Kick-off: robot workbench for toddlers

Our retail customers want one activity toy that keeps a child of two or more busy with pretend work. It is a workbench in the shape of a friendly robot. The child should hammer, turn, saw, drill and clamp, sort shapes, drop a ball and find the numbers one to five. Shapes, numbers, ball, drill and saw must answer with sound or light. Parents need an off position and a quiet setting.

Targets:
- Volume: 100,000 a year.
- Cost: 9 dollars ex works without cells, with tooling spread over three years.
- Size, with tools stowed and storage shut: at most 300 mm wide, 215 mm deep and 250 mm high, whatever the setting of its tools. That is the shop's shelf bay.
- Mass: at most 1.2 kg with cells and loose pieces, so that a child can drag it about.
- Strength: whatever a child can grip or strike bears 90 N, as EN 71-1 asks.
- Small parts: no loose piece may fit the 31.7 mm small-parts cylinder, and no ball may pass the 44.5 mm gauge.
- Fingers: nothing that closes may press a finger with more than 50 N.
- Supply: 3 V from standard AA cells, 14.5 x 50.5 mm. An adult changes them with a tool, and the fastener must not get lost.
- Tidiness: every loose piece has a place on or in the toy.
- Use: indoors, dry, with sticky hands and rough play.

We are a mid-sized toy maker with an assembly hall and our own printing and packing lines. Around us are toolmakers, wood shops, die casters, sheet-metal and wire firms, plastics moulders, textile sewers, board assemblers and the usual dealers in screws and small electrics. Choose freely among them, but show me where the money goes.

---

**1. What a toddler's hands do to it**

The hard case is 90 N at the end of a lever, not the toy's own weight. Saw, drill and pointer each need a short path from the grip to a shell. Hammer blows must end on a broad face. The wrench multiplies a child's torque, so anything driven by a screw needs a limit.

**2. Sharing out 215 mm of depth**

A deck of 168 x 218 mm stands 98 mm high, with a drawer under it. The head stands at the rear middle, drill and saw at the sides, sorter and work plate in front. The clamp hangs on the left side.

- The number ruler sits in the front wall. On the deck its 24 mm strip would lengthen deck and body from 168 to 192 mm. With the wrench's head still standing 26 mm out in front, the toy would be 218 mm deep, which is over the limit.
- The cells go into the left track. Under the drawer they would raise its floor by 14.5 mm. Of the 54.7 mm between floor and inner cover, 40.2 would be left, too little for a ball above the 44.5 mm gauge.
- The tracks are fixed mouldings. They give the robot its look and the cells their room.

**3. Hands move it, the cells only speak**

A motor for drill or saw would need gears, a guard and more current. At 9 dollars the child's hand does this work. The cells feed only voice and lamps: 250 mA for the speaker, 20 mA for two red lamps and about 30 mA for the forehead's 5 V rail, so 300 mA in all. A 0.5 A resettable fuse sits on the plus contact itself.

**4. A ball that mustn't jam**

The ball is 46 mm, above the 44.5 mm gauge. A sprung lever holds it in the crown until it is pushed. It then falls past a soft three-vane paddle, which turns one eye. Two 20-tooth gears turn the other eye the opposite way. A ramp leads the ball into the drawer through a scoop in its rear wall. The scoop's lowest point lies 66.2 - 20 = 46.2 mm under the inner cover, which is open above it into the ball's chute, so the ball passes.

**5. Shapes that are felt as well as seen**

Each block has 0.7 mm of play a side in its opening. A nub in each chute holds the block until it is pushed through. The nub belongs to a lever backed by a silicone key, which is spring and switch in one. A microswitch with a separate spring would be two articles at each of five places, so the key wins on cost. The square block is 33.5 mm high, the others 30. At 30 it could enter its own opening on its side and miss the nub.

**6. Drill and saw at 90 N**

- *Saw handle pulled up.* The grip's centre is 55 mm in front of the pivot and the tail bears about 10 mm behind it: 90 x 55 / 10 = 495 N on the tail. The pin takes 495 + 90 = 585 N. That calls for a 4 mm steel pin: 585 / (2 x 12.6) = 23 MPa in shear, but up to about 292 x 7 / 6.3 = 324 MPa in bending, which sets its size. The foot's front screw takes about 90 x 81 / 50 = 146 N. Pulled up by the thumb lever, 75 mm in front of the pivot, the same sums give 675 N on the tail, 765 N and about 424 MPa on the pin, and 182 N on the screw, so the pin's steel must be chosen for that.
- *Drill button pressed at its front end.* The arm's pad on the column takes up to 90 x 41.5 / 13 = 287 N, over about 5 x 13 mm. A press on the thumb lever, 49 mm from the elbow, makes it 340 N.
- *Drill stroke.* The spindle moves 3.1 mm freely, then presses the lit seat by about 2. Its spring gives 0.53 N/mm, so 2.5 N at rest and 5.1 N at the bottom.
- *Elbow knob.* It turns freely with its own axle, so the wrench finds nothing to break.
- *Fingers underneath.* A 90 N press on the thumb levers puts about 90 x 75 / 42 = 161 N on a finger under the raised saw disc and 90 x 46 / 47 = 88 N on one under the raised drill, where 50 N is the limit. The drill must lift too little to let a finger in: 2° would leave about 3.1 + 1.3 = 4.4 mm under its tip, but the arm's two stops on the column, 15° apart, have to be worked out anew for that. The saw's round disc would still leave a wedge open, so it must stay a finger's breadth above bar and foot, and the arm must work a key at its foot instead.

**7. A clamp screw that gives up before a finger does**

With 5 N on the wrench at 90 mm, the screw gets 0.45 N m. At a lead of 4 mm and 30 % efficiency, a full nut would press with 0.3 x 2π x 0.45 / 0.004 = 212 N. So the nut is a half nut on a 1.2 mm PA6 bridge, and its teeth reach 0.95 mm into the thread. It should ride out at an estimated 20 to 30 N. But a 90 N push on the jaw itself, less those 20 to 30 N, would still put 60 to 70 N on a finger behind it. So the jaw opens by only 4 mm, one turn of the screw, where a clip stops it. With 0.7 mm for draft and play the gap is 4.7 mm at most, too thin for a finger.

**8. Hammering and turning**

Two nails stand on a see-saw, so driving one lifts the other by 13 mm, without return springs. The struck cap lands on the work plate, which lies on the deck, and the rest of the blow bypasses the see-saw. But a finger under the raised cap's brim takes that blow, or a 90 N press, where 50 N is the limit. The caps must become no wider than their stems, with the stop moved under the plate; that gives the hammer a smaller target, and the new stop's strength has to be worked out. Five hexagon heads, 21 mm across flats, serve two bolts, clamp, elbow and saw. One tool makes them all.

**9. A pointer that is pulled and pushed**

It has five places, 26 mm apart. A pull goes, once the ruler has given 0.2 mm, through the carriage's lips into the shell. A push goes through two skids into the slider board. Without these, the ruler would bend and the wiper's thin fingers would be pressed flat.

**10. Materials**

- ABS with 2 mm walls for shells and most play pieces: tough, coloured through, and light enough for 1.2 kg. A routed wooden deck would still need its chutes and bosses added.
- Acetal for axles, levers, click parts and clamp screw, since it slides well on ABS.
- TPE for the paddle, which must bend if the ball meets a vane end on.
- Stamped brass for the cell contacts, phosphor bronze for the wiper.

**11. Leads out of reach**

The inner cover and a fence in the body wall the wiring off from the drawer. No lead crosses a moving joint. Sockets differ in poles or pitch; only drill and saw are alike, and they share one pin-out. The neck's 13 x 7 mm slot passes the head's plug.

**Making**

- 57 different mouldings. At an assumed 4,000 dollars a tool, that is 228,000 / 300,000 = 0.76 dollars a toy.
- Ball and hammer are each two alike halves. Nail stems and caps are shot in two colours from one tool each.
- Shells part at their seams. Where the parting climbs an edge, the edge leans about 4°.
- Blocks, ball and hammer are welded ultrasonically on 0.3 mm ridges.
- Contacts and wiper are stamped, springs coiled, boards etched.
- Bought: speaker, slide switch, fuse, silicone keys and cord, steel pin, clip, the door's screw and insert, the paddle's flanged screw, and 62 equal 2.6 x 8 thread-forming screws.

**Assembly and service**

1. Weld blocks, ball and hammer. Stake wiper and pointer to the carriage round the ruler, then screw on the slider board.
2. Build head, drill, saw, clamp and work plate aside.
3. Screw them to the deck from below. Add lit keys, speaker and main board.
4. Load the inner cover with levers, keys, see-saw and ruler. Lower the deck on to it, turn the pair over and screw them together.
5. Fit contacts and fuse to the left track and screw both tracks to the body. Plug in the last leads, insert the power switch's cap and close the body with six screws.
6. Fit cells, door and drawer, then test every function.

An adult reaches the cells through one captive M3 screw. The drawer comes right out.

**Check**

- Volume: met in the choice of processes; plastic and sheet-metal pieces come from moulds and dies.
- Cost: not costed. Hand drive, shared tools, silicone keys and one main screw size serve it. Only tooling has a figure so far; plastic, moulding, boards, bought pieces and assembly must be priced before tools are ordered, and above 9 dollars small mouldings and screws have to be merged.
- Width: met, 250 mm with the clamp shut and 254 open, of 300 allowed.
- Depth: met, 194 mm of 215 with the wrench stowed.
- Height: met, 218.5 mm of 250 over the ball.
- Mass: met by estimate, 1,030 g of 1,200; to be weighed.
- 90 N: to be tested, first at the saw's pin and tail, the foot's front screw, the board under the drill's lit seat and the clamp nut's bridge, which takes a pull on the jaw through the clip. At the bottom of the drill's stroke the seat, the spindle's flange and the button reach their stops within about 0.1 mm, so tolerances decide which of them bears the press.
- Rough play and sticky hands: to be tested.
- Small parts: met. The ball is 46 mm, the slimmest block is 32.2 mm across, too broad for the 31.7 mm cylinder, and screwdriver, wrench and hammer, at 80 mm and more, are too long for its depth of 57.1 mm.
- Finger force: met behind the clamp's jaw, whose gap stays under 5 mm; missed under the nails' caps, the saw's disc and the drill, and at the drawer. That hands a 90 N push straight on to a finger hooked over either end of its front, so the doorway must clear the whole front by a finger's breadth. To be tested at the clamp's screw. The clamp's slip force falls as PA6 takes up moisture.
- Supply: met, two AA cells of 14.5 x 50.5 mm in a bay of 56.7 x 30 x 15 mm, behind a captive screw.
- Sound, light and quiet setting: provided for, with twelve inputs and off, low and high; circuit and program are still to be made and tested.
- Tidiness: met. Hammer and wrench have holders, the ball sits in the crown, and blocks and screwdriver go into the drawer.

Trade-offs I accept: with the drawer more than 25 mm open, the ball can drop into the tub and is fetched through the doorway. Blocks need a push and don't fall by themselves. The clamp opens by a single turn. The many small mouldings make tooling the largest early cost.

Still open, and not yet in the model that follows:
- Nails, saw, drill and drawer that can't trap a finger. They hold up its release.
- The full price list. It holds up the order for tools, and changes the model only if pieces must be merged.

design.py (build123d, millimetres) builds the pieces and their assembly, and ends with product, the parts list, where each made piece names the folder of its shop programs. Its other words: bodies: what moves as one, the first standing still; joins: how the copies of a body hold; joints: a tree, each at 0 in the pose drawn; stops: copies that meet at the end of a range; couples: gears, screws, belts and cables; followers: pushed along until they touch; springs: their two ends; cables: drawn only; order: each copy with the way it comes from, and how far; show: about six seconds of the product at work; beside: lies by the product; pushed: stays until it is moved on; bends: pressed aside as the other moves; limbs: a latch, tab or flap that bends as part of its piece; yearly: how many are made in a year; spec: the ratings, loads, sizes and flows of such a product. Part 1 of 4:

FILE: design.py
"""Toddler's robot workbench. z is up, the drawer opens toward -x, drill and clamp stand on the -y side."""
import functools
import math

from build123d import *


# Mouldings
WALL, THIN, RIB = 2, 1.6, 1.2
DRAFT, FINE, SHELL_DRAFT = 1, 0.6, 1.5
PLAY = 0.2
CORNER_R, POCKET_R, ROOT_R = 1, 0.8, 0.5  # inside radii: where two walls meet, in a recess that clears another piece, and at the root of a rib or boss
SHUT_OFF = 4  # degrees that an edge leans where the mould's parting climbs along it
GATE_ROOM = 0.5  # more room at a gate, for its vestige
PILOT, CLEAR, BOSS, WELL, WELL_BORE = 2.1, 2.9, 5.4, 8.6, 5.6  # for 2.6 mm thread-forming screws
WELD_RIDGE = 0.3  # energy director of the ultrasonic welds; a seam is drawn open by this much, and closes as the ridge melts

# Deck and body
DECK_FRONT, DECK_REAR, DECK_HALF, DECK_FRONT_R, DECK_REAR_R, DECK_EDGE = -80, 88, 109, 28, 22, 5
DECK_Z, SEAM_Z, TRAY_Z, TUB_Z, LIP = 98, 80, 64, 5, 1.5
UNDER_DECK = DECK_Z - WALL
TUB_FRONT, TUB_REAR, TUB_HALF, TUB_FRONT_R, TUB_REAR_R = -66, 68, 102, 24, 14
JOINT_Z = 78  # where the deck's bosses meet the wells of body and cover
BODY_SCREWS = [(x, s * y) for x, y in ((-68, 88), (77, 45), (74, 97)) for s in (1, -1)]
COVER_Z, COVER_TOP, COVER_FRONT, CHUTE_TOP = 66.2, 68, -72, 90
DECK_RIB_Z, DRILL_RIBS, SAW_RIBS = 85, (36.5, 44, 52, 62), (-13.8, -6.2, 30.2, 37.8)
COVER_SCREWS = [(-67, 74), (-67, -74), (38, 52), (28, -36)]
RAMP_HALF, RAMP_TOP, RAMP_FOOT, BALL_CHUTE_X = 25, (82, 66), (65.5, 43), 45  # lead the ball into the drawer
HATCH_X, HATCH_Y, FENCE_Y = 4, -79.5, -78  # the cover's open corner under the main board's sockets, and the body's wall that shuts it off

# Drawer
DRAWER_HALF, DRAWER_LENGTH, DRAWER_Z, DRAWER_TOP, DRAWER_OUT = 66, 129, 9.5, 45, 74
GRIP_HALF, GRIP_TOP, GRIP_REACH, GRIP_LIP = 48, 52, 11, 39
DOORWAY_TOP = 60  # lets the ball out
SCOOP_Z, SCOOP_R = 20, 25  # in the rear wall: a ball's diameter under the cover, so the ball can't jam there, and rolls in with the drawer up to 25 ajar
TONGUE_ROOT, TONGUE_NOSE, TONGUE_HALF, TONGUE_RISE = 31, 54, 9, 1  # a spring tongue in the tub's floor holds the drawer shut by about 4 N

# Tracks: circles (x, z, radius) of the outline, and (x, z, radius, teeth) of the gears in relief
TRACK_WHEELS = [(-48.5, 17, 17), (37, 25, 25), (11.5, 30.5, 32)]
TRACK_Y, TRACK_WIDTH, TRACK_RIM, TRACK_PANEL = 79.2, 39.8, 6, 38.5
DOOR_GEARS, NOSE_GEAR = [(-6, 27, 15, 10), (21.5, 28.5, 13, 10)], (-47.5, 19, 8.5, 10)
TRACK_RIVETS = [(-31, 33), (-35, 27.5), (-38.5, 30.5)]
TRACK_SCREWS, TRACK_PAD_Y, TRACK_SKIRT_Z = [g[:2] for g in DOOR_GEARS], 69.8, 1  # driven from outside into pads of the tub
DOOR_FRONT, DOOR_REAR, DOOR_LOW, DOOR_HIGH, DOOR_SEAT, DOOR_SCREW = -27.5, 38.5, 6.8, 44, 36.7, (42.5, 25.5)
DOOR_TABS = (16, 31)
BAY_X, BAY_Z, BAY_LENGTH, BAY_WIDTH, BAY_FLOOR = 7, 25.3, 56.7, 30, 21.7  # two AA cells, IEC R6, 14.5 x 50.5
CELL_PITCH, CELL_LENGTH, CELL_D = 14.8, 50.3, 14.3
CONTACT_T, CONTACT_HIGH, CONTACT_HALF, DIMPLE_D, DIMPLE_HIGH = 0.4, 14.8, 6.6, 2, 1.3
BATTERY_LEAD, PLUG_WAY = (12, -84), 8.5  # passes a JST PHR-2 plug, 5.8 x 4.5
FUSE_D, FUSE_T, FUSE_PITCH, FUSE_LEG, FUSE_WIRE = 7.4, 3, 5.1, 5, 0.5

# Sorter: the middle of each opening
SQUARE_AT, ROUND_AT, HEART_AT, TRIANGLE_AT = (-46.5, 44.9), (-45.5, 3.8), (1, 44), (-3.9, 3.5)
SQUARE_SIDE, SQUARE_CORNER, ROUND_D, HEART_LOBE, HEART_LOBE_R = 33.6, 5.5, 38, (8.5, 8.8), 10.2
TRIANGLE_APOTHEM, TRIANGLE_CORNER = 13.5, 4.5  # every block is 0.8 a side or more too large for the other three openings, upright or on its side
BLOCK_HIGH, BLOCK_PLAY, BLOCK_WALL, BLOCK_LID, ROUND_BLOCK_Z = 30, 0.7, 1.8, 2, 80.5
SQUARE_HIGH = 33.5  # too long to enter its own opening on its side, where it would slip past the nub
# Sensing lever with its key and board; depths count outward from the chute's bore
NUB_Z, NUB_WIDTH, NUB_R, NUB_REACH, NUB_RAMP, NUB_TOP = 88.5, 3.6, 1.5, 3, 30, 7
LEVER_ARM, LEVER_DEPTH, LEVER_AXLE, LEVER_SWING = 14, 3.6, 3, 8.9
DOME_HIGH, DOME_BASE, DOME_PEG, DOME_DROP = 5, 10, 3.8, 2  # a block or the ball presses its key by 1.2 to 2, wherever it lies in its chute
KEY_BOARD_HALF, KEY_BOARD_TAB, KEY_BOARD_LOW, KEY_BOARD_STEP, KEY_BOARD_TOP, KEY_BOARD_T = 7, 5.1, -9.5, -5.6, 9, 1
CHEEK_Y = 5.4

# Hexagon knobs and bolt heads, and the square drive under them
KNOB_D, KNOB_HIGH, KNOB_FLATS, KNOB_COLLAR, CROSS_LENGTH, CROSS_WIDTH, CROSS_FLOOR = 25.4, 12, 21, 4, 16, 5.2, 5
KNOB_UNDER, KNOB_WELL = CROSS_FLOOR - THIN, 26.2
DRIVE, DRIVE_HIGH, JOURNAL = 6, 2.9, 10
KNOB_STEM = KNOB_UNDER - 7  # the end of its square stem, which is screwed from behind

# Work plate
PLATE_AT, PLATE_LENGTH, PLATE_WIDTH, PLATE_R, PLATE_Z = (-25, -51), 72, 67, 16, 100
BOLT_X, NAIL_X, PEG_PITCH, BOLT_Z = -42, -8, 32, 98.2
PEG_YS = [PLATE_AT[1] + s * PEG_PITCH / 2 for s in (1, -1)]
PLATE_SCREWS, PLATE_JOINT, PLATE_LEDGE = [(-57.3, PLATE_AT[1]), (3.5, PLATE_AT[1] + 27), (3.5, PLATE_AT[1] - 27)], 91, 2
STAR_Z, STAR_T, STAR_R, STAR_LOBES, CLICK_T = 88.8, 3, 11, 8, 2.7
BRAKE_D, BRAKE_LENGTH = 6, 18  # a tenth longer than the gap between the nails, which it holds by about 8 N
NAIL_D, NAIL_CAP_D, NAIL_CAP_HIGH, NAIL_TRAVEL = 16, 25.5, 12.5, 13
NAIL_LOW, NAIL_LENGTH, NAIL_FLANGE, NAIL_FLANGE_T, NAIL_KEY = 73.5, 30, 21, 1.8, 3
ROCKER_ARM, ROCKER_BAR, ROCKER_HALF = 17, 4, 11
ROCKER_Z = NAIL_LOW + NAIL_TRAVEL / 2 - ROCKER_BAR / 2
ROCKER_TILT = math.degrees(math.asin(NAIL_TRAVEL / 2 / ROCKER_ARM))

# Clamp
CLAMP_X, CLAMP_Z, CLAMP_TRAVEL = -31, 83, 4  # too little to let a finger in behind the jaw
JAW_HALF, JAW_HIGH, JAW_R, JAW_FACE, JAW_BACK, JAW_TIP = 27, 38.8, 11, -118.3, -111.5, -90
JAW_SEAT = JAW_FACE + 2.5
BLADE_X, BLADE_T, BLADE_LOW, BLADE_HIGH, BLADE_TIP = 17.5, 2.4, 83.7, 89.5, -80
THREAD_D, THREAD_CORE, THREAD_LEAD, THREAD_TURNS, THREAD_START, CLAMP_SCREW_TIP = 12, 9.6, 4, 4, -107, -85.8
THREAD_FLANK, CLIP_GROOVE, CLIP_D, CLIP_T = 35, 8, 16, 1  # the clip is DIN 6799
NUT_Y, NUT_LENGTH, NUT_SCREW_X, NUT_BRIDGE = -99, 12, 29, 1.2
CLIP_Y = NUT_Y + NUT_LENGTH / 2 - 0.05 + CLAMP_TRAVEL
BACK_PLATE_HALF, BACK_PLATE_LOW, BACK_PLATE_TOP = 28.3, 62.5, 93

# Number ruler
RULER_Z, RULER_HALF, RULER_HIGH, RULER_FACE, RULER_BACK, RULER_STEP, RULER_PLACES = 80.5, 65.5, 20, -79.6, -76, 26, 5
RULER_GAP, POINTER_D, POINTER_WINDOW, POINTER_FRONT, POINTER_LEG = 1.9, 26, 11, -84.3, 6
POINTER_Y = RULER_STEP * (RULER_PLACES - 1) / 2
CARRIAGE_HALF, CARRIAGE_HIGH, CARRIAGE_BACK, CARRIAGE_LIP, RULER_RIB_Y = 8, 27.2, -73.9, -77.3, 68.1
POINTER_TONGUE, STAKE_RIM, STAKE_HIGH = 3.5, 0.7, 0.9  # the legs end in tongues that are staked over the carriage
RULER_SCREWS = [(s * (POINTER_Y + CARRIAGE_HALF + BOSS / 2 + 0.15), RULER_Z) for s in (1, -1)]  # their posts carry the board and stop the carriage
SLIDER_BOARD_X, SLIDER_BOARD_HALF, SLIDER_BOARD_LOW, SLIDER_BOARD_HIGH = -69.4, 67, 69.5, 95.7
WIPER_T, WIPER_PITCH, WIPER_FINGER, WIPER_ANGLE, WIPER_ROOT, WIPER_STUDS = 0.2, 5, 2.4, 30, -2, (-4, 4)
WIPER_FREE = 7  # degrees that the fingers are bent further than they sit: 0.9 of preload, about 0.8 N each
DETENT_WIDTH, DETENT_LENGTH = 2, 4.6  # the board's slots, which take the middle finger over all of the pointer's play
SKID_ENDS = (WIPER_ROOT, CARRIAGE_HALF - 1)  # of the carriage's two skids, which stand between the fingers

# Head
BALL_X, BALL_Z, BALL_D, BALL_WAY = 58.5, 195.5, 46, 47.4
HEAD_HALF, HEAD_LOW, HEAD_TOP, HEAD_TOP_R, HEAD_LOW_R, HEAD_DRAFT = 56.5, 124, 206, 31, 27, 6
FACE_X, HEAD_REAR, NECK_FRONT, NECK_REAR, NECK_HALF = 22.5, 88.5, 30, 85.5, 35.5
CREST_HALF, CREST_TOP, CREST_R, BROW_Z, BROW_X, BROW_LEAN = 29.5, 209, 5.5, 185, 19.6, 16
LENS_HALF, LENS_LOW, LENS_HIGH = 24, 190, 205
EAR, EAR_DIMPLE = (-56, 180, 15.5), (-58, 9, 0.9)
EYE_Y, EYE_Z, EYE_TEETH, EYE_R, EYE_WHITE, EYE_HIGH, PUPIL_D, EYE_BUSH = 20.3, 162, 20, 22.2, 37, 4.6, 22.5, 33
EYE_BACK = FACE_X - 0.3
PADDLE_R, PADDLE_VANES, PADDLE_END, PADDLE_FLANGE = 17, 3, 41.5, 8  # its screw's flange holds the soft web against 150 N
TUBE_LOW, TUBE_TOP, TUBE_D, TUBE_WING = 164, 208, 50.6, 53.3
CATCH_Z = BALL_Z - math.sqrt((BALL_D / 2 + NUB_R) ** 2 - (BALL_WAY / 2 - NUB_REACH + NUB_R) ** 2)
KEEPER_Z = CATCH_Z + NUB_TOP + PLAY  # holds down the ball's lever, its board and the tube
HEAD_SCREWS, HEAD_JOINT = [(s * y, z) for y, z in ((44, 180), (42, 140)) for s in (1, -1)], 44
NECK_SCREWS, NECK_LEAD = [(BALL_X + x, s * 22.3) for x in (-19.5, 19.5) for s in (1, -1)], (BALL_X, -29.5)
NECK_SLOT = (13, 7)  # passes the head's JST PHR-4 plug, 9.8 x 4.5
LAMP_X, LAMP_Z, LAMP_SCREW_Y, LAMP_BOARD_HALF, LAMP_BOARD_HIGH = 32, 193.3, 30, 33.4, 9
HAMMER_Y, HAMMER_Z, HAMMER_D, HAMMER_HALF, HAMMER_GRIP, HAMMER_LENGTH = 71.5, 181.5, 28, 27, 17, 74

# Drill press
TOOL_Y = 86  # the drill stands at -86, the saw at +86
ELBOW, ELBOW_R, ARM_HALF, ARM_NOSE, DRILL_LIFT = (56.5, 163), 17, 14, (24, 160, 12.5), 15
COLUMN_HALF, COLUMN_R, COLUMN_REAR, BLISTER_HALF, PLINTH_HALF = 9.5, 14.3, 79.4, 17, 18.5
SPINDLE_X, SPINDLE_D, SPINDLE_TIP, SPINDLE_TOP, SPINDLE_TRAVEL, SPINDLE_BORE = 20, 11.6, 103.9, 168, 5, 7.2
CHUCK_Z, BULKHEAD_Z = 125, 149
BUTTON_AT, BUTTON_R, BUTTON_HALF, BUTTON_FRONT, BUTTON_REAR = (31, 167.5), 18.2, 4.8, 15, 41.5
ELBOW_BOSS, ELBOW_AXLE = 0.8, 10.3  # how far the elbow stands out of the arm; its axle under the head
ARM_SCREW, COLUMN_SCREWS = (35.5, 156), [(57, 141), (58, 113)]
PLINTH_SCREWS = [(x, -TOOL_Y + s * 13) for x in (48, 66) for s in (1, -1)]

# Saw
SAW_HUB, GUARD_R, GUARD_HALF, GUARD_RING, DISC_R, DISC_T, DISC_TEETH = (-28, 144), 32, 10, 13, 27.5, 3, 28
SAW_PIVOT, SAW_ROOT_R, SAW_SWING, SAW_PIN, SAW_SPRING_X = (14, 119), 6.5, 20, 4, 3.5
SAW_PIN_LENGTH, SAW_TAIL_X, SAW_STOP_X, SAW_STOP_Z = 28, 26.2, 22.5, SAW_PIVOT[1] - SAW_ROOT_R
SAW_HEEL = (0.5, SAW_PIVOT[1] - SAW_ROOT_R + 3, 3)
HANDLE, HANDLE_HALF = (-41, 179, 8), 6
BAND_FROM, BAND_TO, BAND_WIDTH, BAND_PROUD = 15, 76, 7, 0.9  # the raised band on the guard's back
GUARD_SCREWS = [(6.4, 127), (-46.5, 170)]
FOOT_FRONT, FOOT_REAR, FOOT_HALF, FOOT_TOP, TOWER_TOP = -16, 40, 16, 107, 126
FOOT_SCREWS = [(-10, TOOL_Y), (34, TOOL_Y - 7), (34, TOOL_Y + 7)]

# Lit keys under drill and saw
SEAT_AT, SEAT_D, SEAT_TOP, SEAT_DISH = (SPINDLE_X, -TOOL_Y), 23.6, 103.5, 100.5
BAR_AT, BAR_LENGTH, BAR_WIDTH, BAR_TOP = (-37, TOOL_Y), 32, 11, 102.5
KEY_TRAVEL, KEY_LEG_X, LIT_BOARD_Z, LIT_BOARD_HALF, LIT_BOARD_SCREW, BOARD_T = 2, 10.5, 88, (12, 20.4), 17, 1.6

# Power switch, main board and speaker
POWER_X, POWER_STEP, POWER_CAP, POWER_STEM = 30.5, 4, (14.5, 8), (6, 4)
MAIN_BOARD, MAIN_BOARD_Z, MAIN_SCREWS = (16, 70, -101, -47), 83, [(21, -52), (65, -52), (57, -88)]
SWITCH_Y, SWITCH_SIZE = -97, (20, 7, 6)
SPEAKER_AT, SPEAKER_D, SPEAKER_HIGH, SPEAKER_SCREW = (62, 82), 29, 7, 18

# Wrench and screwdriver
WRENCH_AT, WRENCH_Y, WRENCH_T, WRENCH_R, WRENCH_LENGTH, WRENCH_HALF, WRENCH_SLOPE, WRENCH_CRANK = (-85.5, 109.5), 119, 7, 18, 99, 6.5, 25, 156
POCKET_TOP, POCKET_WALL = 89, 2.4  # the wrench's holder
DRIVER_LENGTH, DRIVER_D, DRIVER_POMMEL, DRIVER_COLLAR, DRIVER_BLADE, DRIVER_TIP, DRIVER_FLATS = 80, 15, 27, 18.6, 16, 11.4, 13.8


# Sketches

def tan(angle):
    return math.tan(math.radians(angle))


def polar(radius, angle, about=(0, 0)):
    return about[0] + radius * math.cos(math.radians(angle)), about[1] + radius * math.sin(math.radians(angle))


def swung(point, angle, about=(0, 0)):
    dx, dy = point[0] - about[0], point[1] - about[1]
    return polar(math.hypot(dx, dy), math.degrees(math.atan2(dy, dx)) + angle, about)


def outline(*corners):
    """A polygon through corners (x, y), or (x, y, radius) where they are rounded."""
    with BuildSketch() as sketch:
        Polygon(*[c[:2] for c in corners], align=None)
        for x, y, radius in (c for c in corners if len(c) > 2 and c[2]):
            fillet(sketch.vertices().sort_by_distance((x, y, 0))[0], radius)
    return sketch.face()


def slab(x0, x1, y0, y1, radius=0):
    return outline((x0, y0, radius), (x1, y0, radius), (x1, y1, radius), (x0, y1, radius))


def centred(at, length, width, radius=0):
    return slab(at[0] - length / 2, at[0] + length / 2, at[1] - width / 2, at[1] + width / 2, radius)


def disc(at, diameter):
    with BuildSketch() as sketch:
        with Locations(Pos(*at[:2]) * Rot(0, 0, 90)):
            Circle(diameter / 2)
    return sketch.face()


def belt(*wheels, grow=0):
    """The outline of a belt laid anticlockwise round wheels (x, y, radius); a negative radius is a hollow."""
    wheels = [(x, y, r + grow) for x, y, r in wheels]
    normals = [math.degrees(math.atan2(b[1] - a[1], b[0] - a[0]) - math.acos((a[2] - b[2]) / math.dist(a[:2], b[:2])))
               for a, b in zip(wheels, wheels[1:] + wheels[:1])]
    with BuildSketch() as sketch:
        with BuildLine():
            for k, wheel in enumerate(wheels):
                start, end, after = normals[k - 1], normals[k], wheels[(k + 1) % len(wheels)]
                wrap = (end - start) % 360 if wheel[2] > 0 else -((start - end) % 360)
                ThreePointArc(*[polar(wheel[2], start + wrap * part, wheel) for part in (0, 0.5, 1)])
                Line(polar(wheel[2], end, wheel), polar(after[2], end, after))
        make_face()
    return sketch.face()


def cog(at, radius, teeth, depth, tip, root, turn=0):
    """A wheel with rounded teeth; tip and root are the radii of tooth and gap."""
    return belt(*[wheel for k in range(teeth) for wheel in (
        (*polar(radius - tip, turn + 360 * k / teeth, at), tip),
        (*polar(radius - depth + root, turn + 360 * (k + 0.5) / teeth, at), -root))])


def inset(sketch, amount):
    if not amount:
        return sketch
    if len(sketch.edges()) == 1:
        return disc(tuple(sketch.edge().arc_center), 2 * (sketch.edge().radius - amount))
    with BuildSketch() as smaller:
        add(Face(sketch.outer_wire().offset_2d(-amount, kind=Kind.INTERSECTION)))
    return smaller.face()


# Features

def drafted(sketch, root, tip, edge=0, draft=DRAFT, wall=0):
    """The sketch drawn from height root to tip, with draft and a rounded far edge; with wall."""
    with BuildPart() as feature:
        extrude(inset(sketch, wall), amount=abs(tip - root) - wall, dir=(0, 0, 1), taper=draft)
        if edge > wall:
            fillet(feature.faces().sort_by(Axis.Z)[-1].edges(), edge - wall)
    return Pos(0, 0, root) * (feature.solid() if tip > root else feature.solid().mirror(Plane.XY))


def rising(sketch, root, tip, draft=FINE):
    """As drafted, but the sketch is the section at the tip."""
    return drafted(inset(sketch, -abs(tip - root) * tan(draft)), root, tip, draft=draft)


def straight(sketch, z0, z1):
    return drafted(sketch, z0, z1, draft=0)


def across(sketch, y0, y1):
    """A profile in x and z, extruded along y."""
    return Plane.XZ.location * straight(sketch, -y1, -y0)


def along(sketch, x0, x1):
    """A profile in y and z, extruded along x."""
    return Plane.YZ.location * straight(sketch, x0, x1)


def turned(*profile, at=(0, 0), arc=360, start=90):
    """A profile of corners (radius, z), revolved about the upright through at."""
    with BuildPart() as feature:
        revolve(Plane.XZ * outline(*profile), Axis.Z, arc)
    return Pos(*at) * Rot(0, 0, start) * feature.solid()


def upright(feature):
    """Stands a feature that was drawn about z along y."""
    return Rot(-90, 0, 0) * feature


def post(at, root, tip, diameter):
    return rising(disc(at, diameter), root, tip)


def boss(at, root, tip):
    return rising(disc(at, BOSS), root, tip, DRAFT)


def pilot(at, mouth, floor):
    return drafted(disc(at, PILOT + 0.05), mouth, floor, draft=FINE)


def pin(at, z0, z1, diameter):
    return straight(disc(at, diameter), z0, z1)


def rib(x0, x1, y0, y1, root, tip):
    return rising(slab(min(x0, x1), max(x0, x1), min(y0, y1), max(y0, y1)), root, tip)


def cut(*features):
    add(list(features), mode=Mode.SUBTRACT)


def keep(feature):
    add(feature, mode=Mode.INTERSECT)


def sharp_edges(part, where, way):
    sides = {}
    for face in part.faces():
        for edge in face.edges():
            sides.setdefault(edge, []).append((face.normal_at(edge @ 0.5), edge % 0.5))
    return [edge for edge, ((first, run), *others) in sides.items()
            if others and way * first.cross(others[0][0]).dot(run) > 0.3 and all(where(edge @ t) for t in (0, 0.3, 0.7, 1))]


def notches(part, where=lambda p: True):
    """The sharp inside corners that lie wholly at places p for which where(p) holds."""
    return sharp_edges(part, where, -1)


def ridges(part, where=lambda p: True):
    """Likewise the sharp outside edges. Those of a room are the inside corners of its shell."""
    return sharp_edges(part, where, 1)


def level(*heights):
    return lambda p: any(abs(p.Z - z) < 0.001 for z in heights)


def round_about(places, diameter):
    return lambda p: any(abs(math.dist(at, (p.X, p.Y)) - diameter / 2) < 0.5 for at in places)


def rooted(base, features, radius=ROOT_R, where=lambda p: True):
    """The features on their base, with the inside corners that they make rounded."""
    with BuildPart() as joined:
        add([base, *features])
        fillet(notches(joined.part, where), radius)
    return joined.part


def screw_well(at, outside, joint):
    """The bore for a screw's head and shank; its floor lies one wall short of the joint."""
    way = math.copysign(1, joint - outside)
    return [post(at, outside - way, joint - way * WALL, WELL_BORE), pin(at, joint - way * (WALL + 1), joint + way, CLEAR)]


def foot_boss(at, wall, high):
    """In a half shell that stands on the deck: a boss at (across, depth), tied to the wall at that depth."""
    with BuildPart() as foot:
        add(across(belt((*at, BOSS / 2), (at[0], wall, BOSS / 2 + 0.35)), DECK_Z - 1, DECK_Z + high + 1))
        keep(rib(at[0] - BOSS, at[0] + BOSS, DECK_Z - 2, DECK_Z + high, wall + math.copysign(4, wall), 0))
    return foot.part


def square_drive(seat, at=(0, 0)):
    """The square that carries an eye; it ends at height seat."""
    return drafted(centred(at, DRIVE + 0.06, DRIVE + 0.06, 1), seat - DRIVE_HIGH - 0.5, seat)


def square_socket(seat):
    return drafted(centred((0, 0), DRIVE + 0.16, DRIVE + 0.16, 1), seat - DRIVE_HIGH, seat)


def square_stem(root, tip):
    """The square under a knob or a nail's cap; a screw from behind draws it into its seat."""
    return rising(centred((0, 0), DRIVE - 0.1, DRIVE - 0.1, 1.4), root, tip)


def square_seat(mouth, floor):
    return rising(centred((0, 0), DRIVE + 0.05, DRIVE + 0.05, 1.4), mouth, floor)


def knob_seat(back, bore=WELL_BORE):
    """In the shaft that carries a knob: the seat of its stem, and the well for the screw, which comes from height back."""
    return [square_seat(KNOB_UNDER, KNOB_STEM), pin((0, 0), KNOB_STEM - WALL - 1, KNOB_STEM + 1, CLEAR), post((0, 0), back - 1, KNOB_STEM - WALL, bore)]


def weld_ridge(plan, root):
    """An energy director that stands on height root, along the rim of plan(0); plan(less) is that outline less so much all round."""
    with BuildPart() as ridge:
        add(drafted(plan(-0.25), root, root + WELD_RIDGE, draft=30))
        cut(rising(plan(0.25), root + WELD_RIDGE, root, 30))
    return ridge.part


def side_frame(y):
    """For pieces that are drawn in x and z and stand up toward -y."""
    return Pos(0, y, 0) * Plane.XZ.location


def front_frame(x):
    """For pieces that are drawn in y and z and stand up toward +x."""
    return Pos(x, 0, 0) * Plane.YZ.location


# Deck, body and inner cover

def deck_plan():
    return outline((DECK_FRONT, -DECK_HALF, DECK_FRONT_R), (DECK_REAR, -DECK_HALF, DECK_REAR_R),
                   (DECK_REAR, DECK_HALF, DECK_REAR_R), (DECK_FRONT, DECK_HALF, DECK_FRONT_R))


@functools.cache
def opening(shape, less=0):
    """The outline of a sorter opening about its middle, less so much all round."""
    if shape == "square":
        return centred((0, 0), SQUARE_SIDE - 2 * less, SQUARE_SIDE - 2 * less, SQUARE_CORNER - less)
    if shape == "round":
        return disc((0, 0), ROUND_D - 2 * less)
    if shape == "triangle":
        corner = max(TRIANGLE_CORNER - less, 0.7)
        return belt(*[(*polar(2 * (TRIANGLE_APOTHEM - less - corner), angle), corner) for angle in (0, 120, 240)])
    x, y = HEART_LOBE
    return belt((-12, 0, 6), (5, 3, 21.5), (x, -y, HEART_LOBE_R), (x + 10.2, 0, -3), (x, y, HEART_LOBE_R), (5, -3, 21.5), grow=-less)


OPENINGS = {"square": SQUARE_AT, "round": ROUND_AT, "heart": HEART_AT, "triangle": TRIANGLE_AT}
# Each nub's place on the bore of its chute, with x pointing outward
SENSORS = [Pos(SQUARE_AT[0] + SQUARE_SIDE / 2, SQUARE_AT[1], NUB_Z),
           Pos(*ROUND_AT, NUB_Z) * Rot(0, 0, 42) * Pos(ROUND_D / 2, 0),
           Pos(HEART_AT[0] + HEART_LOBE[0] + HEART_LOBE_R, HEART_AT[1] + HEART_LOBE[1], NUB_Z),
           Pos(*TRIANGLE_AT, NUB_Z) * Rot(0, 0, 60) * Pos(TRIANGLE_APOTHEM, -7.5)]
CATCH = Pos(BALL_X, 0, CATCH_Z) * Rot(0, 0, -90) * Pos(BALL_WAY / 2, 0)
KEY_BOARD_DEPTH = LEVER_DEPTH + DOME_HIGH


def sensor_cheeks(floor, thick=(RIB, RIB)):
    """Two ribs, notched for a lever's axle and a key board; floor is the depth of their root under the nub."""
    with BuildPart() as cheeks:
        add([rib(-1.2, KEY_BOARD_DEPTH + KEY_BOARD_T + 1.5, s * (CHEEK_Y + 0.2), s * (CHEEK_Y + 0.2 + t), -floor, 0.5) for s, t in zip((1, -1), thick)])
        cut(rib(LEVER_DEPTH - LEVER_AXLE / 2 - 0.1, LEVER_DEPTH + LEVER_AXLE / 2 + 0.1, -10, 10, 5, -LEVER_ARM - LEVER_AXLE / 2 - 0.1),
            rib(KEY_BOARD_DEPTH - 0.05, KEY_BOARD_DEPTH + KEY_BOARD_T + 0.05, -10, 10, 5, KEY_BOARD_STEP - DOME_DROP))
    return cheeks.part


def key_stroke(swing):
    return (LEVER_ARM - DOME_DROP) * tan(swing)


def nub_slot(top, draft=FINE):
    return rising(slab(-2, 2.4, -NUB_WIDTH / 2 - 0.6, NUB_WIDTH / 2 + 0.6), top, -3.6, draft)


def ruler_window():
    top, high = RULER_HALF + 0.05, RULER_HIGH / 2 + RULER_GAP
    end = top + high * tan(SHUT_OFF)
    return along(outline((-top, RULER_Z - high, 5), (top, RULER_Z - high, 5), (end, SEAM_Z),
                         (top, RULER_Z + high, 5), (-top, RULER_Z + high, 5), (-end, SEAM_Z)), DECK_FRONT - 1, DECK_FRONT + 3.5)


def ruler_ribs(root, way):
    """Notched ribs that hold the ruler's ends, each with a lead-in"""
    with BuildPart() as ribs:
        add([rib(DECK_FRONT, -72.6, s * RULER_RIB_Y, s * (RULER_RIB_Y + RIB), root, SEAM_Z + way * 2) for s in (1, -1)])
        cut(rib(DECK_FRONT + 2.2, RULER_BACK + 0.1, -75, 75, SEAM_Z, RULER_Z + way * 6.1),
            across(outline((RULER_BACK - 0.5, SEAM_Z + way), (RULER_BACK + 1.5, SEAM_Z + way), (RULER_BACK - 0.5, SEAM_Z + way * 5)), -75, 75))
    return ribs.part


def power_slot():
    half, high = POWER_STEM[0] / 2 + POWER_STEP, POWER_STEM[1] / 2 + PLAY
    return across(outline(*[(POWER_X + s * (half + (1 - abs(k)) * high * tan(SHUT_OFF)), SEAM_Z + s * k * high) for s in (1, -1) for k in (-1, 0, 1)]), -DECK_HALF - 1, -DECK_HALF + 3)


def plate_plan():
    return centred(PLATE_AT, PLATE_LENGTH, PLATE_WIDTH, PLATE_R)


def seat_plan():
    return disc(SEAT_AT, SEAT_D)


def bar_plan():
    return centred(BAR_AT, BAR_LENGTH, BAR_WIDTH, 3.5)


def wrench_edge(z, side):
    """Where the upper (1) or lower (-1) edge of the stowed wrench passes height z."""
    x0, z0 = polar(side * (WRENCH_HALF + 0.1), 90 - WRENCH_SLOPE, WRENCH_AT)
    return x0 + (z0 - z) / tan(WRENCH_SLOPE)


LIT_SCREWS = [(x, y + s * LIT_BOARD_SCREW) for x, y in (SEAT_AT, BAR_AT) for s in (1, -1)]
NUT_SCREWS = [(CLAMP_X + s * NUT_SCREW_X, NUT_Y) for s in (1, -1)]
SPEAKER_SCREWS = [(SPEAKER_AT[0], SPEAKER_AT[1] + s * SPEAKER_SCREW) for s in (1, -1)]
POWER_MARKS = [(POWER_X + k * 7.7, SEAM_Z + 6.3, d) for k, d in ((-1, 2.4), (0, 2.8), (1, 3.4))]


def make_deck():
    root = UNDER_DECK + 0.5
    bosses = [(at, z) for places, z in ((BODY_SCREWS + COVER_SCREWS, JOINT_Z), (LIT_SCREWS, LIT_BOARD_Z),
                                        (MAIN_SCREWS, MAIN_BOARD_Z), (NUT_SCREWS, CLAMP_Z), (SPEAKER_SCREWS, UNDER_DECK - SPEAKER_HIGH)) for at in places]
    with BuildPart() as saddle:  # bears on the clamp's screw and blades
        add(rib(CLAMP_X - NUT_SCREW_X, CLAMP_X + NUT_SCREW_X, NUT_Y - 0.7, NUT_Y + 0.7, root, CLAMP_Z + 0.1))
        cut(across(disc((CLAMP_X, CLAMP_Z), THREAD_D + 0.4), NUT_Y - 2, NUT_Y + 2),
            *[rib(x - BLADE_T / 2 - 0.35, x + BLADE_T / 2 + 0.35, NUT_Y - 2, NUT_Y + 2, CLAMP_Z, BLADE_HIGH + 0.4) for x in (CLAMP_X - BLADE_X, CLAMP_X + BLADE_X)])
    with BuildPart() as room:
        add(drafted(deck_plan(), SEAM_Z, DECK_Z, DECK_EDGE, SHELL_DRAFT, WALL))
        add(drafted(inset(deck_plan(), 0.95), SEAM_Z, SEAM_Z + LIP + 0.1))
        # Ribs that carry a pull on drill and saw into the skirt; bosses, and the clamp's saddle
        cut(*[rib(x - RIB / 2, x + RIB / 2, -DECK_HALF, -66, root, DECK_RIB_Z) for x in DRILL_RIBS],
            *[rib(DRILL_RIBS[0] - RIB / 2, DECK_REAR, y - RIB / 2, y + RIB / 2, root, DECK_RIB_Z) for y in (-80, -66)],
            *[rib(x - RIB / 2, x + RIB / 2, 75, DECK_HALF, root, DECK_RIB_Z) for x in SAW_RIBS],
            post((BALL_X, 0), root, CHUTE_TOP + PLAY, BALL_WAY + 2.8), *[boss(at, root, z) for at, z in bosses if at not in NUT_SCREWS + SPEAKER_SCREWS], saddle.part)
        fillet([edge for edge in ridges(room.part) if edge.bounding_box().max.Z > UNDER_DECK - DECK_EDGE], ROOT_R)
        cut(ruler_ribs(root, 1))
    side = [(BACK_PLATE_HALF - (SEAM_Z - BACK_PLATE_LOW) * tan(SHUT_OFF), BACK_PLATE_LOW, JAW_R), (BACK_PLATE_HALF, SEAM_Z, 0), (BACK_PLATE_HALF - (DECK_Z - SEAM_Z) * tan(FINE), DECK_Z, 0)]
    with BuildPart() as back_plate:  # behind the clamp's jaw
        add(drafted(slab(CLAMP_X - 35, CLAMP_X + 35, JAW_BACK + 0.1, -DECK_HALF + 2.4), BACK_PLATE_LOW - 1, BACK_PLATE_TOP, draft=FINE))
        keep(across(outline(*[(CLAMP_X + s * x, z, r) for s in (1, -1) for x, z, r in side[::s]]), -115, -100))
        cut(drafted(slab(CLAMP_X - 40, CLAMP_X + 40, -DECK_HALF - 0.55, -100), BACK_PLATE_LOW - 1, SEAM_Z, draft=FINE))
    front_x, floor_x, ledge_x = wrench_edge(POCKET_TOP, -1), wrench_edge(SEAM_Z + 1, -1), wrench_edge(SEAM_Z, 1)
    with BuildPart() as pocket:  # a box with end walls and floors; the wrench passes between the floors
        add(drafted(slab(front_x - POCKET_WALL, ledge_x + 14, DECK_HALF - 6, WRENCH_Y + PLAY + POCKET_WALL, 2), SEAM_Z, POCKET_TOP))
        cut(rib(front_x, ledge_x + 14 - POCKET_WALL, DECK_HALF - 8, WRENCH_Y + PLAY, POCKET_TOP + 1, SEAM_Z - 1))
        wedge = [(floor_x, SEAM_Z), (floor_x, SEAM_Z + 1), (floor_x - 5, SEAM_Z + 1 + 5 * tan(WRENCH_SLOPE)), (floor_x - 7, SEAM_Z + WALL), (front_x - 1, SEAM_Z + WALL), (front_x - 1, SEAM_Z)]
        add([across(floor, DECK_HALF - 5, WRENCH_Y + 1) for floor in (outline(*wedge), slab(ledge_x, ledge_x + 12.5, SEAM_Z, SEAM_Z + 2.5))])
    heel_z = swung(SAW_HEEL, SAW_SWING, SAW_PIVOT)[1] - SAW_HEEL[2]
    with BuildPart() as deck:
        add(drafted(deck_plan(), SEAM_Z, DECK_Z, DECK_EDGE, SHELL_DRAFT))
        add([back_plate.part, pocket.part])
        fillet(notches(deck.part, lambda p: p.Y > 0 and not front_x - 1 < p.X < ledge_x + 14 - 1), CORNER_R)
        fillet(notches(deck.part, lambda p: p.Y > 0 and ledge_x - 1 < p.X < ledge_x + 14 - 1 and p.Z > SEAM_Z + 2), POCKET_R)
        cut(room.part)
        add([drafted(inset(plan, -2.6), DECK_Z - 0.5, DECK_Z + 2, 1.2, 8) for plan in (seat_plan(), bar_plan())])
        add([boss(at, root, z) for at, z in bosses if z < SEAM_Z or at in NUT_SCREWS + SPEAKER_SCREWS] + [post(SPEAKER_AT, root, UNDER_DECK - 3, SPEAKER_D + 2.8)])  # with the speaker's seat
        cut(pin(SPEAKER_AT, UNDER_DECK - 4, UNDER_DECK, SPEAKER_D + 0.3), *[pilot(at, z, UNDER_DECK) for at, z in bosses])
        # Inside the saw's foot: the spring's peg and the stops of the lowered arm
        add([post((SAW_SPRING_X, TOOL_Y), DECK_Z - 0.5, DECK_Z + 3, 5.6), *[rib(0, 6, TOOL_Y + s * 6, TOOL_Y + s * 7.4, DECK_Z - 0.5, heel_z) for s in (1, -1)]])
        fillet(notches(deck.part, lambda p: level(DECK_Z)(p) and abs(p.X - SAW_SPRING_X) < 5 < abs(p.Y - TOOL_Y) < 9), ROOT_R)
        low, high = UNDER_DECK - 0.01, DECK_Z + 3
        cut(*[straight(Pos(*at) * opening(shape), low, high) for shape, at in OPENINGS.items()],
            *[rising(inset(plan, -PLAY), high, low) for plan in (seat_plan(), bar_plan())], drafted(inset(plate_plan(), PLATE_LEDGE), low, high),
            post((BALL_X, 0), high, CHUTE_TOP, BALL_WAY), straight(centred(NECK_LEAD, *NECK_SLOT, 2), low, high), pin((SAW_SPRING_X, TOOL_Y), low, high + 1, 2.8),
            *[pin(at, low, high, CLEAR) for at in NECK_SCREWS + PLINTH_SCREWS + FOOT_SCREWS],
            *[pin(polar(r, 360 * k / n, SPEAKER_AT), low, high, 2.2) for r, n in ((0, 1), (5.5, 6), (11, 12)) for k in range(n)])
        add([post(at, DECK_Z, PLATE_JOINT - WALL, WELL + 0.2) for at in PLATE_SCREWS])  # cups for the work plate's bosses
        cut(*[bore for at in PLATE_SCREWS for bore in (boss(at, high, PLATE_JOINT - 8) & pin(at, PLATE_JOINT, high, WELL), pin(at, PLATE_JOINT - WALL - 1, DECK_Z, CLEAR))])
        cut(ruler_window(), power_slot(),
            drafted(slab(CLAMP_X - 24, CLAMP_X + 24, -DECK_HALF - 0.55 + (SEAM_Z - BACK_PLATE_LOW + 1) * tan(FINE), -DECK_HALF + 5, 1.2), SEAM_Z, BLADE_HIGH + 1.8, POCKET_R, FINE))
        cut(across(disc((CLAMP_X, CLAMP_Z), THREAD_D + 0.6), JAW_BACK - 1, -DECK_HALF + 1),
            *[across(slab(x - BLADE_T / 2 - 0.5, x + BLADE_T / 2 + 0.5, BLADE_LOW - 0.5, BLADE_HIGH + 0.5), JAW_BACK - 1, -DECK_HALF + 1) for x in (CLAMP_X - BLADE_X, CLAMP_X + BLADE_X)],
            *[across(disc(mark, mark[2]), -DECK_HALF - 1, -DECK_HALF + 0.5) for mark in POWER_MARKS])
    return deck.part


def pocket_wall(z, wall=0):
    """How far from the middle the outer face of the recess, or with wall its inner face, lies at height z."""
    return TRACK_Y - 0.2 - wall - (70 - z) * tan(FINE)


def track_pocket(side, wall=0):
    """The tub's recess for a track, open downward; with wall, what it takes from the room inside."""
    with BuildPart() as pocket:
        add(across(belt((-90, -20, 5), (100, -20, 5), *TRACK_WHEELS[1:], TRACK_WHEELS[0], grow=0.4 + wall), side * 70, side * 115))
        keep(along(outline((side * pocket_wall(0, wall), 0), (side * 120, 0), (side * 120, 70), (side * pocket_wall(70, wall), 70)), -100, 110))
        fillet(ShapeList(ridges(pocket.part, lambda p: abs(p.Y) < TRACK_Y)).sort_by(Axis.Z)[1:], POCKET_R + wall)
    return pocket.part


def ramp(wall):
    """The chute in the tub's rear wall; with wall, the room in it"""
    (x0, z0), (x1, z1), out = RAMP_TOP, RAMP_FOOT, (WALL - wall) * 1.3
    slope = (x0 - x1) / (z0 - z1)
    with BuildPart() as chute:
        add(drafted(slab(50, 95, -RAMP_HALF - WALL + wall, RAMP_HALF + WALL - wall), z0 + 1, z1 - 12))
        keep(across(outline((x0 + out + slope * (wall - 1), z0 + wall - 1), (55, z0 + wall - 1), (55, z1 - 8), (x1 + out - slope * 8, z1 - 8)), -40, 40))
        fillet(chute.edges().sort_by(Axis.X)[-3:-1], CORNER_R + WALL - wall)
    return chute.part


def doorway():
    half, low, top = DRAWER_HALF + 0.5, DRAWER_Z - 0.2, DRAWER_TOP + 0.5
    return outline((-half, low, 1), (half, low, 1), (half, top, 1), (GRIP_HALF + 6, top, 1), (GRIP_HALF - 6, DOORWAY_TOP, 3),
                   (6 - GRIP_HALF, DOORWAY_TOP, 3), (-GRIP_HALF - 6, top, 1), (-half, top, 1))


def make_body():
    tub = outline((TUB_FRONT, -TUB_HALF, TUB_FRONT_R), (TUB_REAR, -TUB_HALF, TUB_REAR_R), (TUB_REAR, TUB_HALF, TUB_REAR_R), (TUB_FRONT, TUB_HALF, TUB_FRONT_R))
    floor, drawer_end = TUB_Z + WALL - 0.5, TUB_FRONT + DRAWER_LENGTH
    with BuildPart() as room:
        add(drafted(inset(tub, -3 * tan(SHELL_DRAFT)), TRAY_Z + 3, TUB_Z, 4, SHELL_DRAFT, WALL))
        add(drafted(deck_plan(), SEAM_Z, TRAY_Z, DECK_EDGE, SHELL_DRAFT, WALL))
        fillet(notches(room.part), CORNER_R + WALL)
        cut(track_pocket(1, WALL), track_pocket(-1, WALL))
        fillet(ridges(room.part, lambda p: p.Z < TRAY_Z + WALL), CORNER_R)
        add(ramp(WALL))
        # The drawer's runners, side guides and stops
        cut(ruler_ribs(TRAY_Z + 1, -1), *[feature for s in (1, -1) for feature in (
            rib(-58, 58, s * 45, s * 46.4, floor, DRAWER_Z - 0.05), rib(-56, 56, s * (DRAWER_HALF - 0.3), s * (DRAWER_HALF + 1.1), floor, DRAWER_Z + 8),
            rib(drawer_end - 0.1, TUB_REAR + 1, s * 40, s * 41.4, floor, DRAWER_TOP - 3))])
        fillet(ridges(room.part, lambda p: level(TUB_Z + WALL)(p) or p.X > 60 and 39 < abs(p.Y) < 43), ROOT_R)
        # Pads for the tracks' screws, and the fence between the drawer's bay and the plugs
        cut(*[rib(x - 3.5, x + 3.5, s * TRACK_PAD_Y, s * 77.6, floor, z + 3) for x, z in TRACK_SCREWS for s in (1, -1)])
        fillet(ridges(room.part, lambda p: 69 < abs(p.Y) < TRACK_Y and p.Z < 40), POCKET_R)
        cut(rib(HATCH_X - 10, TUB_REAR + 3, FENCE_Y - 0.65, FENCE_Y + 0.65, 20, COVER_Z - PLAY - 0.1))
        fillet(ridges(room.part, lambda p: abs(p.Y - FENCE_Y) < 2 and p.Z < COVER_Z), ROOT_R)
    with BuildPart() as skirt:  # shuts the left track's open side under the tub
        add(along(outline((-pocket_wall(floor), floor), (-pocket_wall(TRACK_SKIRT_Z), TRACK_SKIRT_Z), (-pocket_wall(TRACK_SKIRT_Z, THIN), TRACK_SKIRT_Z), (-pocket_wall(floor, WALL), floor)), -70, 70))
        keep(across(belt(*TRACK_WHEELS, grow=-0.8), -90, -70))
    with BuildPart() as nose:  # of the drawer's detent
        top = DRAWER_Z + TONGUE_RISE - 0.05
        add(across(outline((TONGUE_NOSE - 4.6, floor), (TONGUE_NOSE + 4.6, floor), (TONGUE_NOSE + 0.3, top), (TONGUE_NOSE - 0.3, top)), -5, 5))
        keep(rib(TONGUE_ROOT, TONGUE_NOSE + 6, -1.2, 1.2, floor, top + 1))
    with BuildSketch() as tongue_slot:
        add(slab(TONGUE_ROOT, TONGUE_NOSE + 6.5, -TONGUE_HALF - 1.5, TONGUE_HALF + 1.5, 0.7))
        add(slab(TONGUE_ROOT - 2, TONGUE_NOSE + 5, -TONGUE_HALF, TONGUE_HALF, 1), mode=Mode.SUBTRACT)
    with BuildPart() as lip:
        add(straight(inset(deck_plan(), 1.1), SEAM_Z, SEAM_Z + LIP))
        cut(straight(inset(deck_plan(), WALL), SEAM_Z, SEAM_Z + LIP))
    tail_x = polar(WRENCH_LENGTH - WRENCH_HALF, -WRENCH_SLOPE, WRENCH_AT)[0] + WRENCH_HALF + 0.05
    with BuildPart() as body:
        add([drafted(deck_plan(), SEAM_Z, TRAY_Z, DECK_EDGE, SHELL_DRAFT), drafted(inset(tub, -tan(SHELL_DRAFT)), TRAY_Z + 1, TUB_Z, 4, SHELL_DRAFT)])
        fillet(notches(body.part), CORNER_R)
        add(ramp(0))
        fillet(notches(body.part), CORNER_R)
        add(rib(tail_x, tail_x + 2.5, DECK_HALF - 1.5, WRENCH_Y - 1, SEAM_Z, 69.5))  # the wrench's stop
        fillet(notches(body.part, lambda p: p.Y > TUB_HALF + 5), ROOT_R)
        cut(track_pocket(1), track_pocket(-1))
        add(skirt.part)
        fillet(notches(body.part, level(TUB_Z)), CORNER_R)
        cut(room.part)
        add([lip.part, nose.part, *[post(at, TRAY_Z + 1, JOINT_Z + 1, WELL) for at in BODY_SCREWS]])
        fillet(notches(body.part, round_about(BODY_SCREWS, WELL)), ROOT_R)
        cut(straight(tongue_slot.face(), TUB_Z - 1, TUB_Z + WALL + 1))
        cut(*[bore for at in BODY_SCREWS for bore in (*screw_well(at, TRAY_Z, JOINT_Z), pin(at, JOINT_Z, JOINT_Z + 2, BOSS + 0.3))])
        cut(ruler_window(), power_slot(), along(doorway(), TUB_FRONT - 1, TUB_FRONT + 5), pin(BATTERY_LEAD, 55, TRAY_Z + 3, PLUG_WAY),
            across(belt((CLAMP_X, CLAMP_Z, THREAD_D / 2 + 0.6), (CLAMP_X, CLAMP_Z + 5, THREAD_D / 2 + 1)), -DECK_HALF - 1, -DECK_HALF + 3),
            *[across(disc(at, PILOT), s * (TRACK_PAD_Y + THIN), s * 82) for at in TRACK_SCREWS for s in (1, -1)],
            *[rising(centred((x, s * (TRACK_PAD_Y + 3.6)), 3.6, 3.4, CORNER_R), TUB_Z - 1, z - 3) for x, z in TRACK_SCREWS for s in (1, -1)])
    return body.part

def make_inner_cover():
    """Carries the chutes, levers and rocker, and walls the wiring off from the drawer"""
    root, top, corner = COVER_TOP - 0.5, UNDER_DECK - 0.1, (COVER_TOP - COVER_Z) / 2
    ball_way = belt((BALL_CHUTE_X, 0, BALL_D / 2 + 1.3), (100, 0, BALL_D / 2 + 1.3))
    ball_mouth = belt((BALL_X, 0, BALL_WAY / 2), (100, 0, BALL_WAY / 2))  # before it the chute has a roof, over which the leads cross
    board_back, edge = SLIDER_BOARD_X + BOARD_T, [(COVER_FRONT, 80, 3), (-58, 80, 2), (-58, 102, 8)]
    hatch = [(HATCH_X, -102, 3), (HATCH_X, HATCH_Y, 3), (67, HATCH_Y, 2), (67, 102, 6)]
    plate, on_top = straight(outline(*[(x, -y, r) for x, y, r in edge], *hatch, *edge[::-1]), COVER_Z, COVER_TOP), level(COVER_TOP)
    cradles = [NAIL_X + s * (ROCKER_HALF - 1.1) for s in (1, -1)]
    with BuildPart() as ball_chute:
        add(rising(inset(ball_way, -THIN), COVER_Z, CHUTE_TOP))
        keep(drafted(slab(0, 82, -40, 40), COVER_Z, CHUTE_TOP + 1, draft=SHUT_OFF))
    with BuildPart() as cover:
        add(rooted(plate, [rising(Pos(*at) * opening(shape, -1.4), root, top) for shape, at in OPENINGS.items()], corner))
        add(rooted(plate, [ball_chute.part], corner, on_top))
        add(rooted(plate, [place * sensor_cheeks(NUB_Z - root, thick) for place, thick in zip(SENSORS, ((RIB, RIB), (3, 3.4), (RIB, RIB), (RIB, RIB)))], where=on_top))  # one pair leans on the next chutes
        # Wells, cradles of the rocker, slots and backing of the slider board, and webs that lead a blow on the nails from the rail to the front screw
        x, y = COVER_SCREWS[1]
        add(rooted(plate, [*[post(at, root, JOINT_Z + 1, WELL) for at in COVER_SCREWS], *[rib(x - 0.7, x + 0.7, PLATE_AT[1] - 10, PLATE_AT[1] + 10, root, ROCKER_Z + 2) for x in cradles],
                           *[rib(board_back + 0.3, -64, y - 0.6, y + 0.6, root, 90) for y in (SQUARE_AT[1], ROUND_AT[1], -22)], rib(x, -40, 0.55 - DRAWER_HALF, 1.75 - DRAWER_HALF, root, JOINT_Z - 2)]))
        add([*[rib(COVER_FRONT + 0.8, board_back + 1.8, s * (SLIDER_BOARD_HALF - 1), s * (SLIDER_BOARD_HALF + 1.4), root, 84) for s in (1, -1)],
             rib(x - 0.6, x + 0.6, y + WELL_BORE / 2 + 0.7, 1 - DRAWER_HALF, root, JOINT_Z - 2)])
        # Ribs under the cradles, and the rails that keep the drawer from tipping
        add(rooted(plate, [*[rib(x - 1.1, x + 1.1, 1 - DRAWER_HALF, y, COVER_Z + 0.5, DOORWAY_TOP) for x, y in zip(cradles, (-12, -18))],
                           *[rib(-61, 61, s * (DRAWER_HALF - 1.6), s * (DRAWER_HALF - 0.3), COVER_Z + 0.5, DRAWER_TOP + 0.4) for s in (1, -1)]], corner))
        cut(*[drafted(Pos(*at) * opening(shape), top + 0.1, COVER_Z - 1, draft=FINE) for shape, at in OPENINGS.items()],
            drafted(ball_way, COVER_Z - 1, CHUTE_TOP - THIN, corner, FINE), rising(ball_mouth, CHUTE_TOP - 4, CHUTE_TOP + 1), *[place * nub_slot(NUB_TOP + 2) for place in SENSORS],
            *[bore for at in COVER_SCREWS for bore in (*screw_well(at, COVER_Z, JOINT_Z), pin(at, JOINT_Z, JOINT_Z + 2, BOSS + 0.3))],
            rib(SLIDER_BOARD_X - 0.1, board_back + 0.1, -SLIDER_BOARD_HALF - 0.1, SLIDER_BOARD_HALF + 0.1, 85, SLIDER_BOARD_LOW),
            along(belt((PLATE_AT[1], ROCKER_Z, ROCKER_BAR / 2 + 0.1), (PLATE_AT[1], ROCKER_Z + 5, ROCKER_BAR / 2 + 0.3)), NAIL_X - 13, NAIL_X + 13))
    return cover.part


def make_drawer():
    """Drawn shut."""
    plan, front = slab(TUB_FRONT, TUB_FRONT + DRAWER_LENGTH, -DRAWER_HALF, DRAWER_HALF, 3.5), TUB_FRONT
    with BuildPart() as crest:  # the raised middle of the front
        add(along(outline((-GRIP_HALF - 5, DRAWER_TOP - 1), (GRIP_HALF + 5, DRAWER_TOP - 1), (GRIP_HALF, GRIP_TOP, 3), (-GRIP_HALF, GRIP_TOP, 3)), front - 1, front + 4))
        keep(across(outline((front, DRAWER_TOP), (front + WALL, DRAWER_TOP), (front + WALL - 0.2, GRIP_TOP + 1), (front + 0.2, GRIP_TOP + 1)), -60, 60))

    def hood(wall):
        lip, top, half = GRIP_LIP - wall, GRIP_TOP - 0.8 - wall * 1.45, GRIP_HALF - 4 - wall * 1.1
        back = [(front - 0.7, lip), (front - 0.9, top - 0.8, CORNER_R)] if wall else [(front + 1, lip), (front + 1, top), (front, top)]
        with BuildPart() as grip:
            add(across(outline((front - GRIP_REACH + wall, lip), *back, (front - GRIP_REACH + 0.2 + wall, GRIP_LIP + 2.5 - wall * 0.4)), -60, 60))
            side = [(half, lip), (half - 6, GRIP_TOP)] if wall else [(half, lip), (half + 0.1, DRAWER_TOP), (half - 4, GRIP_TOP)]
            keep(along(outline(*side, *[(-y, z) for y, z in side[::-1]]), front - 20, front + 5))
        return grip.part

    with BuildPart() as panels:  # two steps on the front, under the grip
        add([drafted(slab(front - proud, front + 1.8, -half, half, 0.9), GRIP_TOP - 2, DRAWER_Z) for half, proud in ((42.6, 1), (15, 2))])
        keep(hood(0) + straight(slab(front - 5, front + 5, -50, 50), 0, GRIP_LIP))
    with BuildPart() as drawer:
        add(hood(0))
        cut(hood(WALL))
        add(drafted(plan, DRAWER_TOP, DRAWER_Z, 1.5, DRAFT))
        add(panels.part)
        cut(drafted(plan, DRAWER_TOP, DRAWER_Z, 2.6, DRAFT, WALL))
        add(crest.part)
        # The ball's scoop and the hollow for the detent's nose
        rear = front + DRAWER_LENGTH
        cut(along(belt((0, SCOOP_Z + SCOOP_R, SCOOP_R), (0, DRAWER_TOP + 30, SCOOP_R + 3)), rear - 4, rear + 1),
            drafted(centred((TONGUE_NOSE, 0), 3.4, 6), DRAWER_Z, DRAWER_Z + TONGUE_RISE, draft=47))
    return drawer.part


# Tracks and battery bay, drawn in x and z, standing up from the inner rim

def gear_relief(gear, face):
    x, z, radius, teeth = gear
    with BuildPart() as relief:
        add(straight(cog((x, z), radius, teeth, radius * 0.2, radius * 0.11, radius * 0.12, turn=8), face - 0.3, face + 0.6))
        cut(pin((x, z), face + 0.05, face + 1, radius * 1.1))
    return relief.part


def track_shell():
    plan = belt(*TRACK_WHEELS)
    with BuildPart() as track:
        add(drafted(plan, 0, TRACK_WIDTH, 3, FINE))
        add(drafted(slab(-55, -51.5, 0.05, 3, 0.8), 0, 30, draft=FINE))
        cut(drafted(plan, 0, TRACK_PANEL, 3, FINE, WALL), drafted(inset(plan, TRACK_RIM - 0.6), TRACK_WIDTH + 0.1, TRACK_PANEL, draft=25))
        add([gear_relief(NOSE_GEAR, TRACK_PANEL), *[pin(at, TRACK_PANEL - 0.3, TRACK_PANEL + 0.6, d) for at, d in ((NOSE_GEAR, 4), *[(r, 2.6) for r in TRACK_RIVETS])]])
    return track.part


def door_plan():
    x, z = DOOR_SCREW
    return outline((DOOR_FRONT, DOOR_LOW, 4), (DOOR_REAR, DOOR_LOW, 4), (DOOR_REAR, z - 5.5, 1), (x + 6, z - 5.5, 5), (x + 6, z + 5.5, 5), (DOOR_REAR, z + 5.5, 1),
                   (DOOR_REAR, DOOR_HIGH, 4), (DOOR_FRONT + 11, DOOR_HIGH, 3), (DOOR_FRONT, DOOR_HIGH - 5.8, 3))


BAY_ENDS = [BAY_X - BAY_LENGTH / 2, BAY_X + BAY_LENGTH / 2]
CELL_ZS = [BAY_Z - CELL_PITCH / 2, BAY_Z + CELL_PITCH / 2]
DOOR_SCREW_SEAT, DOOR_FLOOR, DOOR_SCREW_LENGTH, DOOR_SCREW_NECK, INSERT_D, INSERT_LENGTH = 36, 1.4, 8, 4.8, 4, 4  # M3, in a heat-set insert
INSERT_TOP = DOOR_SCREW_SEAT - DOOR_SCREW_NECK


def track_boss_tip(at):
    return pocket_wall(at[1]) - TRACK_Y + 0.04
